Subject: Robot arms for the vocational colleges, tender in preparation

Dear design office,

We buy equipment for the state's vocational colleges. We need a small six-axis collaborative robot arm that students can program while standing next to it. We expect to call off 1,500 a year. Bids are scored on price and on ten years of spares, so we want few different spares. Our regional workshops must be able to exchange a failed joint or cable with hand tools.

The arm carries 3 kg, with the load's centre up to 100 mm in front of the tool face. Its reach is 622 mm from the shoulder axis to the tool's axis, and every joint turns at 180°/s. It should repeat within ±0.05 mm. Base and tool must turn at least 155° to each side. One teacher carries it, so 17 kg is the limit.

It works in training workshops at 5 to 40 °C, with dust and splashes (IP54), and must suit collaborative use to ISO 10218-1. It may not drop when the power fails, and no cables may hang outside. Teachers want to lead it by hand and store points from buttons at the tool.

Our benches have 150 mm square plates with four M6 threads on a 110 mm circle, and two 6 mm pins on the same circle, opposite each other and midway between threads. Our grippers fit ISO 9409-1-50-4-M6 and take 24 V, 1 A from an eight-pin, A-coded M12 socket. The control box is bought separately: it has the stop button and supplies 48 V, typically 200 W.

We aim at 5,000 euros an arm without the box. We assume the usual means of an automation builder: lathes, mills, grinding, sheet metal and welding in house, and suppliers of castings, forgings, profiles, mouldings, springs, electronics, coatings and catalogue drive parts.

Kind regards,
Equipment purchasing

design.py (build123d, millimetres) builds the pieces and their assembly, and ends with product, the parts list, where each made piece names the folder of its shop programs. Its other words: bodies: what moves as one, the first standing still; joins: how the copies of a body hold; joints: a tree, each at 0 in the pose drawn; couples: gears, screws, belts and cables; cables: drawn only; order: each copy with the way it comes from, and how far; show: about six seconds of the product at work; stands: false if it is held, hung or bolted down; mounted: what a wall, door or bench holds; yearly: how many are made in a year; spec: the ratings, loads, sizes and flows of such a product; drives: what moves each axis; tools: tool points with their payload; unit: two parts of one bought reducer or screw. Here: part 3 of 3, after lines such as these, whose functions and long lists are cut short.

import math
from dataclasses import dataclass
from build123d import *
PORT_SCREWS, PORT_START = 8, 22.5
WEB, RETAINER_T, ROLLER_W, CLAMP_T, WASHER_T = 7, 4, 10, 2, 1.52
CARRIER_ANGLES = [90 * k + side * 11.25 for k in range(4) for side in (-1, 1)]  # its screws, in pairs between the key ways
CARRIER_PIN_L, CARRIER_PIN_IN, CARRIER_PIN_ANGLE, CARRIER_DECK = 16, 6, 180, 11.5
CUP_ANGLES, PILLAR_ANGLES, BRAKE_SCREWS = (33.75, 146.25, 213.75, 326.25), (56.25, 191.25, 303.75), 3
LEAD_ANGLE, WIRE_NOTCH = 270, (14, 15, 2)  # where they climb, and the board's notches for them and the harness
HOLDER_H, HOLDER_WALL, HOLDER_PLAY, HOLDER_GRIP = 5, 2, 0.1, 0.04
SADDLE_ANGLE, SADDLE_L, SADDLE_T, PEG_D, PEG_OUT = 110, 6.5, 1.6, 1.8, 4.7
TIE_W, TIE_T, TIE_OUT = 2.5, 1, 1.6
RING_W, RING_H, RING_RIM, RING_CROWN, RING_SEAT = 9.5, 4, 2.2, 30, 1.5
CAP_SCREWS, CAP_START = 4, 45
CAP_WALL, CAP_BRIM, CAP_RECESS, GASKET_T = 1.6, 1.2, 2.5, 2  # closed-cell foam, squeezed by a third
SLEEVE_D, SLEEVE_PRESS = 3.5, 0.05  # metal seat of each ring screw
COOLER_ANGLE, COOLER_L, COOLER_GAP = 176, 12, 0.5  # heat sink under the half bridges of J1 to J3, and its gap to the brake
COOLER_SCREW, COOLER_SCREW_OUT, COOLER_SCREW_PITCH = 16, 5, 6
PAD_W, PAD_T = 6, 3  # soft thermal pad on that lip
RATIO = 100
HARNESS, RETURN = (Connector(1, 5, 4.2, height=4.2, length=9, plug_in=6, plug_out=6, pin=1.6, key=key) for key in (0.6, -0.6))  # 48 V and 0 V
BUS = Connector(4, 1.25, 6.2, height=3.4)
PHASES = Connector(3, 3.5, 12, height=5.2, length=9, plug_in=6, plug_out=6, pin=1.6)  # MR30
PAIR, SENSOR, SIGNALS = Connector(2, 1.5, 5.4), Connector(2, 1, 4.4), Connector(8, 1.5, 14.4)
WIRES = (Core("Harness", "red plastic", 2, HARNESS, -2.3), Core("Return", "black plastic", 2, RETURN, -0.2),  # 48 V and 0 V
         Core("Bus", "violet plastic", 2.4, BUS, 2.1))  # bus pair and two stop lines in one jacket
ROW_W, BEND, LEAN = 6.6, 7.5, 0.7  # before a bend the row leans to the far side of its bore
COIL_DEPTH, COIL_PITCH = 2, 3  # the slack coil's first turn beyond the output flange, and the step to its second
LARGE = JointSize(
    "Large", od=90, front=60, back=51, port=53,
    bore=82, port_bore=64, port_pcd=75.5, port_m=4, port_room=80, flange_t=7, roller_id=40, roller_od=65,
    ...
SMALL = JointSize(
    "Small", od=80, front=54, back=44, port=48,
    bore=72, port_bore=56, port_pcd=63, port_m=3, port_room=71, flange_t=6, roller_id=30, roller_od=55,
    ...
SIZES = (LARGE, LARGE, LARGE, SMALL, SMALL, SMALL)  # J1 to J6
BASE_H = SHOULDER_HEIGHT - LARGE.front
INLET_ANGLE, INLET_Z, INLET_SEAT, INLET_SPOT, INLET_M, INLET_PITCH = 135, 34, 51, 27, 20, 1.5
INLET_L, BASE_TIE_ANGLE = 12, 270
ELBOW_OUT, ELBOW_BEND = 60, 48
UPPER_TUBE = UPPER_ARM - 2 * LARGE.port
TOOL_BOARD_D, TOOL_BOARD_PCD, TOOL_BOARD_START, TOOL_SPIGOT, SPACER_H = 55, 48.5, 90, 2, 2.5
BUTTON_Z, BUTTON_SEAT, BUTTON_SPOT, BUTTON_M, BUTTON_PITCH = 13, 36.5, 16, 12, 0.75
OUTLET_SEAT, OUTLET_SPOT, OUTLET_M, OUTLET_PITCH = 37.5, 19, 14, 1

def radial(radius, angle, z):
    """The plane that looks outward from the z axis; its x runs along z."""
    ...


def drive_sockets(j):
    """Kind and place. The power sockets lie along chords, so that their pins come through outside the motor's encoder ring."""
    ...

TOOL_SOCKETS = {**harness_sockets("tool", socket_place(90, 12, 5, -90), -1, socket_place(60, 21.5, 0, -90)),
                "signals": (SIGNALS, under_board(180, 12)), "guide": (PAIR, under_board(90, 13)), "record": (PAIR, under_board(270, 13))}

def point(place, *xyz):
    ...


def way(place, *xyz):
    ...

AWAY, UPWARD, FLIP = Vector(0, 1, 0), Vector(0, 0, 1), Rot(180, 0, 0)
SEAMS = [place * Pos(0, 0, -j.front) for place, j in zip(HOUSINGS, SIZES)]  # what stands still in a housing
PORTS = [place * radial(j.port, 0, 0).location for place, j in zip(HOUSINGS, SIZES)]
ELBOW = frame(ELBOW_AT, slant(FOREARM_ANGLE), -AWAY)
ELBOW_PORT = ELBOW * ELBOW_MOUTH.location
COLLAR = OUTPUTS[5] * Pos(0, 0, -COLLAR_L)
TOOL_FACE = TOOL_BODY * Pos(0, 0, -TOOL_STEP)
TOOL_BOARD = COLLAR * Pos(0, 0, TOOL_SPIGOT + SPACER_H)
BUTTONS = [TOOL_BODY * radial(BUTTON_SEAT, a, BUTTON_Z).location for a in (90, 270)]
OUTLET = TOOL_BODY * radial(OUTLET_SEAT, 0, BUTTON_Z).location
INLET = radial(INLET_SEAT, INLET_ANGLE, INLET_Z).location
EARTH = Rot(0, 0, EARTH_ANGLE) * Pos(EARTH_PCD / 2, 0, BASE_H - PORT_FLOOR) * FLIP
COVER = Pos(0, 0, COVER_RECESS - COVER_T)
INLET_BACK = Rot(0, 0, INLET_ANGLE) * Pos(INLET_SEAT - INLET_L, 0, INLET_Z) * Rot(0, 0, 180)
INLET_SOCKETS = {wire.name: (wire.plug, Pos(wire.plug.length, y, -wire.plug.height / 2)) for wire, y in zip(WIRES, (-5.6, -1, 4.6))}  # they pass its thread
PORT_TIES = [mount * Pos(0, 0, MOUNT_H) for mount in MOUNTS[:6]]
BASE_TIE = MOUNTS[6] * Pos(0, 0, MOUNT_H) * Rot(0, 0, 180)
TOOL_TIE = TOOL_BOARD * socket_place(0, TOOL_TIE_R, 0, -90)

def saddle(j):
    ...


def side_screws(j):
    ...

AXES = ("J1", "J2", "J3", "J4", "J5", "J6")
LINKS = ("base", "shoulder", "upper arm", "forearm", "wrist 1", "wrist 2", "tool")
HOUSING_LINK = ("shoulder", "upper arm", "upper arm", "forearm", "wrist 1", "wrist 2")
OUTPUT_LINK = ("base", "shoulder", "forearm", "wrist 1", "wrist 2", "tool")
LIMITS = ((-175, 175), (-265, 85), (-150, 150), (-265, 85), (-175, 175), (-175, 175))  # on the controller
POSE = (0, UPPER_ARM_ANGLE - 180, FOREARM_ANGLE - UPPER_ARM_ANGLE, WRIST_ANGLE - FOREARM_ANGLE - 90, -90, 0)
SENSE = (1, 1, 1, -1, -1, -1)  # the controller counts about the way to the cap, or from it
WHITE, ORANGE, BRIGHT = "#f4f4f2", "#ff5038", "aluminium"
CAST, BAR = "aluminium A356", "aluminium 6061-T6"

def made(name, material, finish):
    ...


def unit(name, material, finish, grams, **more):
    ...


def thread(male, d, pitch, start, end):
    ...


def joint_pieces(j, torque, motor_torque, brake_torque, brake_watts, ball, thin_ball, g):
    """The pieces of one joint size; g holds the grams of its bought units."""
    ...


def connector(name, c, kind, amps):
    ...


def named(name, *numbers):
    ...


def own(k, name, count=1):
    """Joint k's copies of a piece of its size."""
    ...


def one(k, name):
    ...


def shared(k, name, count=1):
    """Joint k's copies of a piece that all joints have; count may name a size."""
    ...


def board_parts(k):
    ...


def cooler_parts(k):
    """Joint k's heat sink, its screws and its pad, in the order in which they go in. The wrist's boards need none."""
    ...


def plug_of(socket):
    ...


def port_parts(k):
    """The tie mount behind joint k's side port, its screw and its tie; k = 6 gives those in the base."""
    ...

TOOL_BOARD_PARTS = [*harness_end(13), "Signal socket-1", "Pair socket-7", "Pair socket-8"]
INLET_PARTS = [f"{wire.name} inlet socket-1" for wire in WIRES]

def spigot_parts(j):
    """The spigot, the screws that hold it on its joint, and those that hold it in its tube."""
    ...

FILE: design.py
def all_bodies():
    bodies = {link: [] for link in LINKS}
    bodies["upper arm"] += ["Upper arm tube-1", *named("Upper arm screw", *range(1, 9)), *named("Dowel", 7, 8), *sum(spigot_parts(LARGE), [])]
    bodies["forearm"] += ["Elbow bend-1", "Forearm tube-1", *named("Forearm screw", *range(1, 9)), *named("Dowel", 9, 10), *sum(spigot_parts(SMALL), [])]
    bodies["tool"] += ["Tool collar-1", "Tool body-1", "Tool flange-1", "Tool socket-1", "Tool board-1", *named("Button", 1, 2), *named("Dowel", 11, 12),
                       *named("Collar screw", 1, 2, 3, 4), *named("Tool flange screw", *range(1, 9)), *named("Tool board screw", 1, 2, 3),
                       *named("Board spacer", 1, 2, 3), *TOOL_BOARD_PARTS, *map(plug_of, TOOL_BOARD_PARTS), "Cable tie-14"]
    for k, axis in enumerate(AXES):
        bodies[OUTPUT_LINK[k]] += [
            *[one(k, n) for n in ("output flange", "cable tube", "cable bush", "roller bearing inner", "inner clamp", "flexspline", "cup washer", "output encoder ring")],
            *own(k, "flange screw", PORT_SCREWS), *own(k, "flexspline screw", SIZES[k].boss_screws), *shared(k, "Dowel"),
            one(k, "inner shim"), one(k, "tube seal"), one(k, "grommet"), one(k, "tube bearing inner")]
        bodies[HOUSING_LINK[k]] += [
            *[one(k, n) for n in ("housing", "gap seal", "retainer", "output seal", "roller bearing outer", "gear carrier", "circular spline", "bearing plate",
                                  "shaft seal", "stator", "windings", "wave spring", "motor cup", "brake", "drive board", "gasket", "cap", "cap ring")],
            *own(k, "carrier screw", len(CARRIER_ANGLES)), *own(k, "ball bearing outer", 2), *own(k, "cup screw", len(CUP_ANGLES)), *own(k, "pillar", len(PILLAR_ANGLES)),
            *shared(k, "Spline screw", "spline_screws"), *shared(k, "Brake screw", BRAKE_SCREWS), *shared(k, "Board screw", len(PILLAR_ANGLES)),
            one(k, "outer shim"), *shared(k, "Carrier dowel"), one(k, "bearing holder"), one(k, "tube bearing outer"), *shared(k, "Cable tie"),
            *shared(k, "Ring sleeve", CAP_SCREWS), one(k, "snap ring"), *port_parts(k), *sum(cooler_parts(k), []),
            *shared(k, "Ring screw", CAP_SCREWS), *shared(k, "Encoder reader", 3), *board_parts(k), *map(plug_of, board_parts(k))]
        bodies[f"{axis} rotor"] = [*[one(k, n) for n in ("motor shaft", "rotor", "wave generator", "brake disc", "motor encoder ring")],
                                   *own(k, "ball bearing inner", 2), *shared(k, "Set screw", 2)]
    return bodies


def all_joins():
    dowel_seats = ("Base-1", one(0, "housing"), "Elbow bend-1", one(4, "housing"), one(5, "housing"), "Tool collar-1",
                   one(1, "housing"), one(2, "housing"), one(3, "housing"), "Elbow bend-1", "Tool collar-1", "Tool flange-1")
    joins = [[f"Dowel-{n}", seat, "press"] for n, seat in enumerate(dowel_seats, 1)]
    joins += [[spacer, "Tool board-1", "solder"] for spacer in named("Board spacer", 1, 2, 3)]
    joins += [[f"Thermal pad-{n}", f"Heat sink-{n}", "glue"] for n in (1, 2, 3)]
    joins += [[tie, mount, "tie"] for mount, _, tie in map(port_parts, range(7))] + [["Cable tie-14", "Tool board-1", "tie"]]
    boards = [("Tool board-1", TOOL_BOARD_PARTS), ("Base socket-1", INLET_PARTS)]
    for k in range(6):
        joins += [[one(k, a), one(k, b), how] for a, b, how in (
            ("gap seal", "housing", "press"), ("output seal", "retainer", "press"), ("shaft seal", "bearing plate", "press"),
            ("cable tube", "output flange", "glue"), ("stator", "motor cup", "glue"), ("rotor", "motor shaft", "glue"),
            ("motor encoder ring", "motor shaft", "glue"), ("output encoder ring", "cable tube", "glue"), ("cable bush", "cable tube", "press"),
            ("tube seal", "cable tube", "press"), ("grommet", "output flange", "press"), ("wave generator", "motor shaft", "press"),
            ("bearing holder", "drive board", "glue"), ("tube bearing outer", "bearing holder", "press"), ("snap ring", "bearing plate", "snap"))]
        joins += [[sleeve, one(k, "cap ring"), "press"] for sleeve in shared(k, "Ring sleeve", CAP_SCREWS)]
        joins += [[*shared(k, "Cable tie"), one(k, "bearing holder"), "tie"]]
        joins += [[ring, one(k, "motor shaft"), "press"] for ring in own(k, "ball bearing inner", 2)]
        joins += [[own(k, "ball bearing outer", 2)[0], one(k, "bearing plate"), "press"], [*shared(k, "Carrier dowel"), one(k, "retainer"), "press"]]
        joins += [[chip, one(k, "drive board"), "solder"] for chip in shared(k, "Encoder reader", 3)]
        boards.append((one(k, "drive board"), board_parts(k)))
    for board, sockets in boards:
        joins += [[socket, board, "solder"] for socket in sockets] + [[plug_of(socket), socket, "press"] for socket in sockets]
    return joins


# ---------------------------------------------------------------- order of assembly
def put(copies, place, sign=1, travel=130):
    """The copies come in along the z axis of place."""
    return {"put": [copies] if isinstance(copies, str) else copies, "from": way(place, 0, 0, sign), "travel": travel}


def group(name, first, *steps):
    return {"group": name, "steps": [{"put": [first]}, *steps]}


def plug_in(socket, board, kind, place, lift=40):
    return {"put": [plug_of(socket)], "path": [way(board * place, kind.plug_in + 0.3, 0, 0), way(board * place, 0, 0, lift)]}


def tied(tie):
    return {"put": [tie], "in_place": "tied"}


def plug_steps(k, port):
    """A drive board's own plugs, or the three of the section that comes in through its side port."""
    return [plug_in(socket, SEAMS[k] * Pos(0, 0, SIZES[k].board_z), *entry)
            for socket, (name, entry) in zip(board_parts(k), drive_sockets(SIZES[k]).items()) if (name[0] == "port") == port]


def connect(k):
    """The neighbour stands off by its slack. Its three plugs go in at the open port and up the motor cup's ramp, and its wires are tied."""
    return [*plug_steps(k, True), tied(port_parts(k)[2])]


def output_steps(k):
    """The flange screws are laid in first, and the retainer then keeps them captive. Grease sticks each shim in its seat."""
    s, axis = SEAMS[k], AXES[k]
    return [put(own(k, "flange screw", PORT_SCREWS), s),
            group(f"{axis} retainer", one(k, "retainer"), put(one(k, "output seal"), s, -1), put(shared(k, "Carrier dowel"), s)), put(f"@{axis} retainer", s),
            put([one(k, "roller bearing inner"), one(k, "roller bearing outer")], s),
            group(f"{axis} clamp", one(k, "inner clamp"), put(one(k, "inner shim"), s, -1)), put(f"@{axis} clamp", s),
            put(one(k, "flexspline"), s), put(one(k, "cup washer"), s), put(own(k, "flexspline screw", SIZES[k].boss_screws), s),
            put(one(k, "cable tube"), s), put(one(k, "tube seal"), s)]

def drive_steps(k):
    """All the rest goes in through the housing's cap end. The wave spring rides in the motor cup's bearing seat, stuck with grease.
    A tube anvil backs the front bearing's inner ring through the empty seal seat as the shaft is pressed in; the seal then slides on, closed side first."""
    s, axis = SEAMS[k], AXES[k]
    front, rear = map(list, zip(own(k, "ball bearing inner", 2), own(k, "ball bearing outer", 2)))
    return [group(f"{axis} carrier", one(k, "gear carrier"), put(one(k, "outer shim"), s, -1)), put(f"@{axis} carrier", s),
            put(own(k, "carrier screw", len(CARRIER_ANGLES)), s), put(one(k, "circular spline"), s),
            group(f"{axis} shaft", one(k, "motor shaft"), put(one(k, "rotor"), s, -1), put(rear, s)),
            group(f"{axis} input", one(k, "bearing plate"), put(front, s), put(one(k, "snap ring"), s, 1, 20),
                  put(f"@{axis} shaft", s), put(one(k, "shaft seal"), s, -1), put(one(k, "wave generator"), s, -1),
                  *[put(screw, s * radial(0, a, 0).location, 1, 40) for screw, a in zip(shared(k, "Set screw", 2), (0, 90))]),
            put(f"@{axis} input", s), put(shared(k, "Spline screw", "spline_screws"), s),
            group(f"{axis} motor", one(k, "motor cup"), put([one(k, "stator"), one(k, "windings")], s, -1), put(one(k, "wave spring"), s, -1)),
            put(f"@{axis} motor", s), put(own(k, "cup screw", len(CUP_ANGLES)), s),
            put([one(k, "brake"), one(k, "brake disc")], s), put(shared(k, "Brake screw", BRAKE_SCREWS), s),
            put(one(k, "motor encoder ring"), s), put(one(k, "output encoder ring"), s),
            put(one(k, "grommet"), s, -1, 20), put(one(k, "cable bush"), s), put(own(k, "pillar", len(PILLAR_ANGLES)), s),
            *[put(copies, s) for copies in cooler_parts(k)],
            group(f"{axis} holder", one(k, "bearing holder"), put([one(k, "tube bearing inner"), one(k, "tube bearing outer")], s, -1)),
            group(f"{axis} board", one(k, "drive board"), put(board_parts(k), s), put(shared(k, "Encoder reader", 3), s, -1), put(f"@{axis} holder", s)),
            put(f"@{axis} board", s), put(shared(k, "Board screw", len(PILLAR_ANGLES)), s),
            *[put(copy, PORTS[k], 1, 40) for copy in port_parts(k)[:2]], *plug_steps(k, False), tied(*shared(k, "Cable tie"))]


def joint_module(k):
    """A whole joint with its harness tail: it is built, run in and calibrated on the bench."""
    return group(AXES[k], one(k, "output flange"), *output_steps(k), put(one(k, "housing"), SEAMS[k]), *drive_steps(k), put(one(k, "gap seal"), SEAMS[k], -1, 20))


def into_tube(k, dowel):
    """J3 or J4 takes its spigot and is plugged into the tube; the cones of the side screws clock it."""
    (spigot, long_screws, short_screws), port = spigot_parts(SIZES[k]), PORTS[k]
    return [{"group": f"{AXES[k]} end", "steps": [{"put": [f"@{AXES[k]}"]}, put(dowel, port), put(spigot, port), put(long_screws, port), *connect(k)]},
            put(f"@{AXES[k]} end", port, -1, 50), *[put(screw, port * place, 1, 20) for screw, place in zip(short_screws, side_screws(SIZES[k]))]]


def cap_steps(k):
    return [group(f"{AXES[k]} ring", one(k, "cap ring"), put(shared(k, "Ring sleeve", CAP_SCREWS), SEAMS[k], -1, 10)),
            *[put(copies, SEAMS[k], 1, 30) for copies in (one(k, "gasket"), one(k, "cap"), f"@{AXES[k]} ring", shared(k, "Ring screw", CAP_SCREWS))]]


def whole_order():
    """Each joint meets its neighbour at the middle of its range, with its wires untwisted; a long straight key drives its flange screws through the key ways."""
    tool_plugs = [plug_in(socket, TOOL_BOARD, *entry) for socket, entry in zip(TOOL_BOARD_PARTS, TOOL_SOCKETS.values())]
    return [
        *[joint_module(k) for k in range(6)],
        group("inlet", "Base socket-1", put(INLET_PARTS, INLET, -1, 20)),
        group("base", "Base-1", put("@inlet", INLET, 1, 40), put("Earth tag-1", EARTH), put("Earth screw-1", EARTH),
              *[put(copy, EARTH) for copy in port_parts(6)[:2]], put("Dowel-1", SEAMS[0]), put("@J1", SEAMS[0], 1, 30),
              *[plug_in(socket, INLET_BACK, *entry, -50) for socket, entry in zip(INLET_PARTS, INLET_SOCKETS.values())], tied(port_parts(6)[2]),
              put("Base cover-1", COVER, -1), put(named("Cover screw", 1, 2, 3, 4), COVER, -1)),
        {"put": ["@base"]}, put("Dowel-2", SEAMS[1]), *connect(0), put("@J2", SEAMS[1], 1, 30), *connect(1),
        put("Dowel-7", PORTS[1]), put("Upper arm tube-1", PORTS[1]), put(named("Upper arm screw", *range(1, 9)), PORTS[1], 1, 200), *into_tube(2, "Dowel-8"),
        group("elbow", "Elbow bend-1", put("Dowel-3", SEAMS[2]), put("Dowel-10", ELBOW_PORT), put("Forearm tube-1", ELBOW_PORT),
              put(named("Forearm screw", *range(1, 9)), ELBOW_PORT, 1, 160)),
        put("@elbow", SEAMS[2], -1, 30), *into_tube(3, "Dowel-9"),
        *[step for k in (3, 4) for step in ({"group": LINKS[k + 1], "steps": [{"put": [f"@{AXES[k + 1]}"]}, put(shared(k, "Dowel"), SEAMS[k]), *connect(k + 1)]},
                                            put(f"@{LINKS[k + 1]}", SEAMS[k], -1, 30))],
        group("collar", "Tool collar-1", put("Dowel-6", COLLAR), put("Dowel-11", COLLAR, -1)), put("@collar", COLLAR, -1, 30),
        group("tool flange", "Tool flange-1", put("Dowel-12", COLLAR)),
        group("tool board", "Tool board-1", put(TOOL_BOARD_PARTS[:3], COLLAR), put(TOOL_BOARD_PARTS[3:] + named("Board spacer", 1, 2, 3), COLLAR, -1),
              *tool_plugs[3:]),
        group("tool", "Tool body-1", put("Button-1", BUTTONS[0]), put("Button-2", BUTTONS[1]), put("Tool socket-1", OUTLET),
              put("@tool board", COLLAR), put(named("Tool board screw", 1, 2, 3), COLLAR), *tool_plugs[:3], tied("Cable tie-14"),
              put("@tool flange", COLLAR, -1), put(named("Tool flange screw", *range(1, 9)), COLLAR, -1)),
        put("@tool", COLLAR, -1, 30), put(named("Collar screw", 1, 2, 3, 4), COLLAR, -1, 50), *[step for k in range(6) for step in cap_steps(k)]]


# ---------------------------------------------------------------- wiring
# A station is (link, point, heading), worked out from a place; wires lie side by side along the place's y.
def station(link, place, at, heading, side=0):
    return [link, point(place, at[0], at[1] + side, at[2]), way(place, *heading).normalized()]


def backward(run):
    return [[link, at, -heading] for link, at, heading in reversed(run)]


def from_plug(link, board, kind, place, pin):
    return station(link, board * place, (kind.plug_out, 0, kind.height / 2), (1, 0, 0), pin)


def over_board(k, name, pin, side, middle=0):
    """Out of a plug, and down through a notch in the board's rim; the wires gather on a line that lies middle beside the plug."""
    j, link = SIZES[k], HOUSING_LINK[k]
    board, (kind, place) = SEAMS[k] * Pos(0, 0, j.board_z), drive_sockets(j)[name]
    axis = place.inverse().position
    run = axis.X + math.sqrt(j.rise ** 2 - (axis.Y - middle) ** 2)
    return [from_plug(link, board, kind, place, pin), station(link, board * place, (run - BEND, middle, kind.height / 2), (1, 0, 0), side),
            station(link, board * place, (run, middle, kind.height / 2 - BEND), (0, 0, -1), side)]


def through_port(k, wire):
    """From the port plug over the motor cup's ramp, and round the cup's flank to the tie behind the side port."""
    j, link, s = SIZES[k], HOUSING_LINK[k], SEAMS[k]
    beside, r = j.carrier_od / 2 + 2, j.front - j.mount_z + wire.side

    def on_cup(across, z, slope, lift=0):
        slope = math.radians(slope)
        return station(link, s * Rot(0, 0, math.degrees(across / beside)), (beside + lift, 0, z), (lift / 12, math.sin(slope), -math.cos(slope)))

    throat, half, middle = j.brake_z + 1, math.sqrt(0.5), {HARNESS: 1, RETURN: -1, BUS: 0}[wire.plug] * HARNESS.pitch / 2
    return [*over_board(k, ("port", wire.name), 0, -0.42 * middle, middle), station(link, s, (beside - 1.3, 0, throat), (0.45, 0, -1), wire.side),
            on_cup(r / 2, (throat + j.front) / 2 + 0.87 * wire.side - 1, 60, 0.5), on_cup(r, j.front - 3, 0), on_cup(r * half, j.front - r * half - 1, -50, 2.5),
            station(link, PORT_TIES[k], (0, 0, wire.d / 2), (1, 0, 0), wire.side)]


def helix(link, place, start, end, wire):
    """Anticlockwise about the z of place, from one (angle, radius, z) up to the next, which it leaves out. The row lies along the radius."""
    count, arc = math.ceil((end[0] - start[0]) / 60), math.radians(end[0] - start[0])
    steps = [[a + (b - a) * n / count for a, b in zip(start, end)] for n in range(count)]
    return [station(link, place * Rot(0, 0, angle), (r + wire.side, 0, z), (end[1] - start[1], (r + wire.side) * arc, end[2] - start[2])) for angle, r, z in steps]


def round_bend(start, end):
    """The station that joins two others by two arcs."""
    (link, a, leave), (_, b, arrive) = start, end
    both, slack = (b - a).dot(leave + arrive), 2 * (1 - leave.dot(arrive))
    reach = (math.sqrt(both ** 2 + slack * (b - a).length ** 2) - both) / slack
    first, second = a + leave * reach, b - arrive * reach
    return [link, (first + second) / 2, (second - first).normalized()]


def twist(k):
    """How far joint k's output stands from the middle of its range, seen from its cap."""
    return (POSE[k] - sum(LIMITS[k]) / 2) * SENSE[k] * (-1 if k < 2 else 1)


def lay(k):
    """It turns with the output, and lies as the housing does at the middle of the range, where the wires have no twist."""
    return SEAMS[k] * Rot(0, 0, twist(k))


def through_bore(k, wire):
    """From the inner plug to the tie on the bearing holder, and loose down the cable bush."""
    j, link, s = SIZES[k], HOUSING_LINK[k], SEAMS[k] * saddle(SIZES[k])
    high = HOLDER_H + wire.d / 2
    top, drop = high - BEND, j.board_z + high - 2 * BEND + COIL_DEPTH
    plug = from_plug(link, SEAMS[k] * Pos(0, 0, j.board_z), *drive_sockets(j)["bore", wire.name], 0)
    tie = station(link, s, (j.holder_r + TIE_OUT + 1, 0, high), (-1, 0, 0), wire.side)
    _, at, heading = round_bend(plug, tie)
    return [plug, [link, at + way(s, 0, 0, wire.d - 1.75), heading], tie, station(link, s, (BEND - LEAN, 0, high), (-1, 0, 0), wire.side),
            *[station(link if n < 4 else OUTPUT_LINK[k], s * Rot(0, 0, twist(k) * n / 4), (LEAN * (n / 2 - 1), 0, top - drop * n / 4), (0, 0, -1), wire.side)
              for n in range(5)]]


def slack_coil(link, place, j, tie, wire):
    """Out of the bell mouth at place, and more than a turn round its axis to a tie. It winds and unwinds like a clock spring as the joint turns."""
    out, reach, held = place * Rot(0, 0, SADDLE_ANGLE + 180), BEND - LEAN, point(place.inverse() * tie, 0, 0, wire.d / 2)
    entry = math.degrees(math.atan2(j.coil_entry, reach))
    first = SADDLE_ANGLE + 180 + entry
    last = first + 360 + (math.degrees(math.atan2(held.Y, held.X)) - first) % 360
    r, second = math.hypot(held.X, held.Y), min(-COIL_DEPTH - COIL_PITCH, held.Z + 1.5)
    corners = [(first, j.coil_r, -COIL_DEPTH), (first + 270, j.coil_r, -COIL_DEPTH), (first + 315, min(r, j.coil_r), -COIL_DEPTH - COIL_PITCH),
               (last - 60, r, second), (last - 20, r, held.Z), (last, r, held.Z)]
    return [*helix(link, out * Pos(reach, j.coil_entry), (-90, j.coil_entry, -COIL_DEPTH), (entry, j.coil_entry, -COIL_DEPTH), wire),
            *[spot for a, b in zip(corners, corners[1:]) for spot in helix(link, place, a, b, wire)]]


def into_base(wire):
    tie = station("base", BASE_TIE, (0, 0, wire.d / 2), (1, 0, 0), wire.side)
    plug, = backward([from_plug("base", INLET_BACK, *INLET_SOCKETS[wire.name], 0)])
    return [*slack_coil("base", lay(0), LARGE, BASE_TIE, wire), tie,
            *helix("base", Pos(), (BASE_TIE_ANGLE + 40, 25, BASE_H - 15), (INLET_ANGLE + 405, 24, INLET_Z + 6), wire),
            *helix("base", Rot(0, 0, INLET_ANGLE) * Pos(0, 12), (90, 12, INLET_Z + 5), (330, 12, INLET_Z - 1), wire), plug]


def through_upper_arm(wire):
    """Two open turns from tie to tie, which let J3 stand off the tube to be plugged."""
    r = LARGE.front - LARGE.mount_z
    return backward(helix("upper arm", PORTS[2] * FLIP, (240, r, 0), (900, r, -1.1 * UPPER_TUBE), wire))


def through_forearm(wire):
    """Loose through the elbow bend and the tube, to the slack coil behind J4's port."""
    row = Rot(0, 0, SADDLE_ANGLE + 180)
    bend = [ELBOW * Pos(ELBOW_BEND, 0, ELBOW_BEND) * Rot(0, -angle, 0) * Pos(-ELBOW_BEND, 0, 0) * row for angle in (0, 45, 90)]
    return [*[station("forearm", place, (LEAN, 0, 0), (0, 0, -1), wire.side) for place in (*bend, PORTS[3] * Pos(0, 0, BEND - COIL_DEPTH) * Rot(0, 0, SADDLE_ANGLE))],
            *slack_coil("forearm", PORTS[3], SMALL, PORT_TIES[3], wire)]


def into_tool(wire):
    tie = station("tool", TOOL_TIE, (-TIE_W / 4, 0, wire.d / 2), (-1, 0, 0), wire.side)
    plug, = backward([from_plug("tool", TOOL_BOARD, *TOOL_SOCKETS["tool", wire.name], 0)])
    return [*slack_coil("tool", lay(5), SMALL, TOOL_TIE, wire), tie, round_bend(tie, plug), plug]


def harness(wire):
    """One wire's seven sections, from the base's socket to the tool board; each has a plug at both ends."""
    def bore_to_port(a, b):
        return through_bore(a, wire) + slack_coil(HOUSING_LINK[b], lay(a), SIZES[b], PORT_TIES[b], wire) + backward(through_port(b, wire))

    return [through_bore(0, wire) + into_base(wire), bore_to_port(1, 0),
            through_port(1, wire) + through_upper_arm(wire) + backward(through_port(2, wire)),
            through_bore(2, wire) + through_forearm(wire) + backward(through_port(3, wire)),
            bore_to_port(3, 4), bore_to_port(4, 5), through_bore(5, wire) + into_tool(wire)]


def all_cables():
    cables = [{"d": wire.d, "finish": wire.finish, "through": run} for wire in WIRES for run in harness(wire)]
    for k, j in enumerate(SIZES):
        link, leads = HOUSING_LINK[k], SEAMS[k] * Rot(0, 0, LEAD_ANGLE)
        coil = (j.spline_od / 2 - j.rim - 0.6, 0, j.rear_z - 1)
        down = (coil[0] - j.lead_r - 0.5, 0, -4)
        for pin, colour in zip(PHASES.row, ("yellow", "blue", "white")):
            cables.append({"d": 1.8 if j is LARGE else 1.4, "finish": f"{colour} silicone",
                           "through": [*over_board(k, "motor", pin, 0.55 * pin), station(link, leads, coil, down, 0.55 * pin - 2)]})
        cables.append({"d": 1, "finish": "grey silicone", "through": [*over_board(k, "sensor", 0, 3.2)[::2], station(link, leads, coil, down, 1.5)]})
        for pin, colour in zip(PAIR.row, ("red", "black")):
            cables.append({"d": 1.2, "finish": f"{colour} silicone", "through": [
                *over_board(k, "brake", pin, pin), station(link, leads, (j.brake_od / 2, 3.5, j.brake_z + 2.5), (-1, 0, 0), pin)]})
    for name, button in zip(("guide", "record"), BUTTONS):
        for pin in PAIR.row:
            plug, tag = from_plug("tool", TOOL_BOARD, *TOOL_SOCKETS[name], pin), station("tool", button, (0, math.copysign(2.5, -pin), -23), (0, 0, 1))
            middle = station("tool", TOOL_BOARD * TOOL_SOCKETS[name][1], (10.5, 3 * pin, 11), (0, 0, 1))
            cables.append({"d": 1, "finish": "grey silicone", "through": [plug, middle, tag]})
    cables.append({"d": 3, "finish": "grey silicone", "through": [
        station("tool", TOOL_BOARD * TOOL_SOCKETS["signals"][1], (SIGNALS.plug_out, 0, SIGNALS.height / 2), (1, 0, 0)), station("tool", OUTLET, (0, 0, -16), (0, 0, 1))]})
    cables.append({"d": 2, "finish": "green and yellow silicone", "through": [
        station("base", INLET, (5, 0, -12), (0, 0, -1)), station("base", Rot(0, 0, 80), (10, 0, 55), (0, 0, 1)), station("base", EARTH, (-12, 0, 1.5), (1, 0, 0))]})
    return cables


def reach_to(*angles, seconds):
    return {"move": {axis: angle - drawn for axis, angle, drawn in zip(AXES, angles, POSE)}, "seconds": seconds}


product = {
    "name": "Six-axis collaborative robot arm, 3 kg, 622 mm",
    "yearly": 1500,
    "pieces": {
        **made("Base", CAST, f"{WHITE} paint"), **made("Base cover", "aluminium 5052-H32", BRIGHT), **made("Elbow bend", CAST, f"{WHITE} paint"),
        **made("Upper arm tube", BAR, f"{WHITE} paint"), **made("Forearm tube", BAR, f"{WHITE} paint"),
        **made("Tool collar", BAR, BRIGHT), **made("Tool body", BAR, BRIGHT), **made("Tool flange", "aluminium 7075-T6", BRIGHT),
        **made("Tool board", "FR4", "green"), **made("Heat sink", "aluminium 6063-T6", BRIGHT),
        **joint_pieces(LARGE, "64 N m on average and 107 at peak", 0.95, 1.2, 8, 6804, 6702,
                       dict(spline=130, cup=56, cam=87, inner=67, outer=93, stack=116, coils=118, rotor=87, brake=175, disc=18, fast=26, slow=8, spring=0.6, thin=1.1, clip=1.5)),
        **joint_pieces(SMALL, "10 N m", 0.25, 0.3, 5, 6802, 6700,
                       dict(spline=42, cup=20, cam=35, inner=49, outer=71, stack=40, coils=43, rotor=28, brake=75, disc=9, fast=21, slow=6, spring=0.35, thin=0.6, clip=0.9)),
        **connector("Harness", HARNESS, "2 mm bullet power (coding A)", 15), **connector("Return", RETURN, "2 mm bullet power (coding B)", 15),
        **connector("Phase", PHASES, "MR30 motor", 15), **connector("Bus", BUS, "latching", 1.5),
        **connector("Pair", PAIR, "latching", 2), **connector("Sensor", SENSOR, "latching", 1), **connector("Signal", SIGNALS, "latching", 2),
        "Encoder reader": unit("magnetic encoder read head chip 5 x 5, SPI, 3.3 V", "epoxy package", "black plastic", 0.1),
        "Base socket": unit("circular hybrid panel connector, 48 V 20 A with earth and four signal pins, M20 x 1.5, sealed", "brass, nickel plated", "nickel", 55,
                            threads=[thread(True, INLET_M, INLET_PITCH, [0, 0, 0], [0, 0, -INLET_L])]),
        "Tool socket": unit("circular connector M12 A, 8 pins, panel, M14 x 1, 30 V, 2 A", "brass, nickel plated", "nickel", 20,
                            threads=[thread(True, OUTLET_M, OUTLET_PITCH, [0, 0, 0], [0, 0, -16])]),
        "Button": unit("sealed push button 12 mm, momentary, flush, 2 A", "stainless steel 304", "stainless steel", 6,
                       threads=[thread(True, BUTTON_M, BUTTON_PITCH, [0, 0, 0], [0, 0, -12])]),
        "Thermal pad": unit(f"soft insulating thermal gap pad {PAD_W} x {COOLER_L} x {PAD_T}, conductivity 6, self-adhesive on one side", "silicone", "grey rubber", 0.6),
        "Earth tag": unit("bare ring terminal M3 for the earth wire", "copper", "tin", 0.6),
        "Ring sleeve": unit(f"plain round spacer for M2.5 x {CAP_RECESS + RING_SEAT:g}, {SLEEVE_D} outside, brass", "brass", "brass", 0.13),
        "Board spacer": unit(f"surface-mount round spacer for M2.5 x {SPACER_H}, 5 outside, tinned steel", "steel", "tin", 0.27),
        "Cable tie": unit(f"cable tie, {TIE_W} wide, nylon", "PA66", "black plastic", 0.15, flexible=True),
        "Tie mount": unit("screw-on cable tie mount, low, nylon", "PA66", "white plastic", 0.3),
        "Ring screw": {"bought": "ISO7380 M2.5x8", "finish": "stainless steel"},
        **{name: {"bought": size} for name, size in {
            "Cover screw": "ISO7380 M3x6", "Earth screw": "ISO4762 M3x6", "Upper arm screw": "ISO4762 M4x16", "Forearm screw": "ISO4762 M3x16",
            "Carrier dowel": f"ISO2338 3x{CARRIER_PIN_L}", "Spline screw": "ISO4762 M3x16", "Set screw": "ISO4026 M3x4",
            "Brake screw": "ISO4762 M2.5x8", "Board screw": "ISO4762 M2.5x6", "Collar screw": "ISO4762 M3x30", "Tool flange screw": "ISO4762 M3x12",
            "Mount screw": "ISO4762 M2.5x6", "Tool board screw": "ISO4762 M2.5x8", "Heat sink screw": f"ISO4762 M2.5x{COOLER_SCREW}", "Dowel": "ISO2338 3x8"}.items()}},
    "bodies": all_bodies(),
    # Screws in metal have thread locker (the ring screws none), and the links' fixed faces flange sealant; neither is listed
    # The castings are heat treated to T6. Screws in them are tightened to 3 N m (M4, 4 kN) and 1.3 N m (M3, 2.3 kN), half of what strips the thread;
    # The encoder rings are bonded with a weak retaining compound (3 MPa), which 0.8 kN on the three threads in their hubs part.
    # At peak torque a large gear pushes its rotor along with 100 N: the front ball bearing's press fit carries 380 N, and its snap ring over 1 kN.
    "joins": all_joins(),
    "joints": [
        *[{"name": AXES[k], "type": "hinge", "on": LINKS[k], "moves": LINKS[k + 1], "at": point(SEAMS[k], 0, 0, j.roller_z + ROLLER_W / 2),
           "axis": way(SEAMS[k], 0, 0, SENSE[k]), "range": [limit - POSE[k] for limit in LIMITS[k]]} for k, j in enumerate(SIZES)],
        *[{"name": f"{AXES[k]} rotor", "type": "hinge", "on": HOUSING_LINK[k], "moves": f"{AXES[k]} rotor", "at": point(SEAMS[k], 0, 0, j.stack_z),
           "axis": way(SEAMS[k], 0, 0, SENSE[k])} for k, j in enumerate(SIZES)]],
    # The flexspline turns against the motor. J1 and J2 stand on their flexsplines, so their housings turn with it.
    "couples": [{"follows": f"{AXES[k]} rotor", "drive": AXES[k], "ratio": RATIO if k < 2 else -RATIO,
                 "between": [one(k, "wave generator"), one(k, "circular spline" if k < 2 else "flexspline")], "unit": True} for k in range(6)],
    # J1 to J3: (0.95 N m less 0.05 of seal drag) x 100 x 70 % is 63 N m at 7.5 A, within the gear's 64; 12 A give the peak.
    # Stretched level with 3 kg, J2 holds 56 N m at most (58 with the load 100 mm out), and 91 N m bring it to full speed in 0.4 s.
    "drives": [{"joint": AXES[k], "by": [one(k, "stator"), one(k, "rotor")], "rated": 63 if j is LARGE else 10, "peak": 100 if j is LARGE else 28,
                "speed": 180, "brake": True} for k, j in enumerate(SIZES)],
    "tools": [{"on": "Tool flange-1", "at": TOOL_FACE.position, "payload_kg": 3}],
    # Rails, all from the control box through the base socket and then from board to board
    #   48 V power, 4 A typical, 15 A lasting and 25 A for a second: red and black wires (1.3 mm2, ETFE) and 2 mm bullet plugs (15 A, 30 A for a minute).
    #   Two large joints at peak torque and full speed take 23 A with the tool. The box fuses this rail and plans its moves within it.
    #   48 V gate line, 0.1 A: on each drive board it makes the gate drivers' 12 V, which have no other source.
    #   48 V brake line, 0.8 A to lift and 0.2 A to hold: the brake coils' only source. Both lines are fused at 1 A.
    #   3.3 V 0.2 A (controller, readers, bus): made on each board. 24 V 1.5 A (tool socket): made on the tool board.
    #   Braking energy goes to the box's chopper, which lies on the arm's side of the contactors and starts at 52 V.
    #   Ten polymer cans bring the rail to 450 uF, with under 1 V of ripple at a drive. The box charges them through 22 ohm for 0.1 s before its contactors close.
    #   A suppressor on each board clamps a joint's 12 A at 69 V; the converters bear 100 V, and the tool's 24 V converter 75 V.
    #   Earth: base socket to the tag in the base.
    # Each joint
    #   Motor, 12 A peak at J1 to J3 and 6 A at J4 to J6: its drive board's three half bridges, by the MR30 plug and three leads.
    #   Its current: two four-terminal shunts, each with its own pair of tracks to its amplifier.
    #   Winding thermistor: an analogue input, by the sensor plug and a twin lead. The drive derates from 90 C and stops at 110.
    #   Brake: its drive board's low-side switch, pulsed to half voltage once lifted and read back, by the pair plug and two leads.
    #   Its coil runs down against 36 V of Zener diodes, so it holds about 20 ms after the switch or the brake line opens.
    #   Motor and output encoder: the three readers under its drive board, on the controller's SPI.
    #   Commands: CAN, with a crystal at every node. Its pair, the gate line and the brake line share the violet cable and the bus plugs.
    #   Its harness section is made up with plugs at both ends, which pass bush, grommet, port and board notch one by one. It is tied only at its ends:
    #   at the middle of the range it lies without twist, and a slack coil beyond the output takes up the 175 degrees to either side.
    # Tool end: each button by a pair plug and two wires, the M12 socket by the signal plug and an eight-core cable.
    #   Its 24 V have a resettable fuse, and its two output switches limit their own current.
    # Stop button: on the control box, stop category 1. The drives ramp down under power. At standstill, or after 0.5 s at the latest, the safety relay opens
    # the brake line; 0.1 s later, when the brakes hold, it opens the gate line and the contactors. No motor can feed either line, whatever a controller does.
    # A drive's fault or silence opens the brake line at once and the rest 0.1 s later; until then the others keep their torque, and a faulted one shorts its winding.
    # If the supply fails, the cans and each board's gate capacitor keep the holding torque for the 20 ms that the brakes need.
    "cables": all_cables(),
    "order": whole_order(),
    "show": [reach_to(-30, -90, 80, -80, -90, 0, seconds=1.1), reach_to(-30, -65, 95, -120, -90, 0, seconds=0.8),
             reach_to(-30, -90, 80, -80, -90, 0, seconds=0.7), reach_to(60, -100, 70, -60, -20, 90, seconds=1.1),
             reach_to(150, -65, 95, -120, -90, 175, seconds=1.2), reach_to(*POSE, seconds=1.6)],
    "stands": False,
    "mounted": ["Base-1"],
    "spec": {"grams": 15000, "volts": 48, "watts": 200, "ip": 54, "mates": [["Tool flange-1", "PCD 50"], ["Base-1", "PCD 110"]],
             "loads": [{"on": "Tool flange-1", "newtons": 30}]},
}
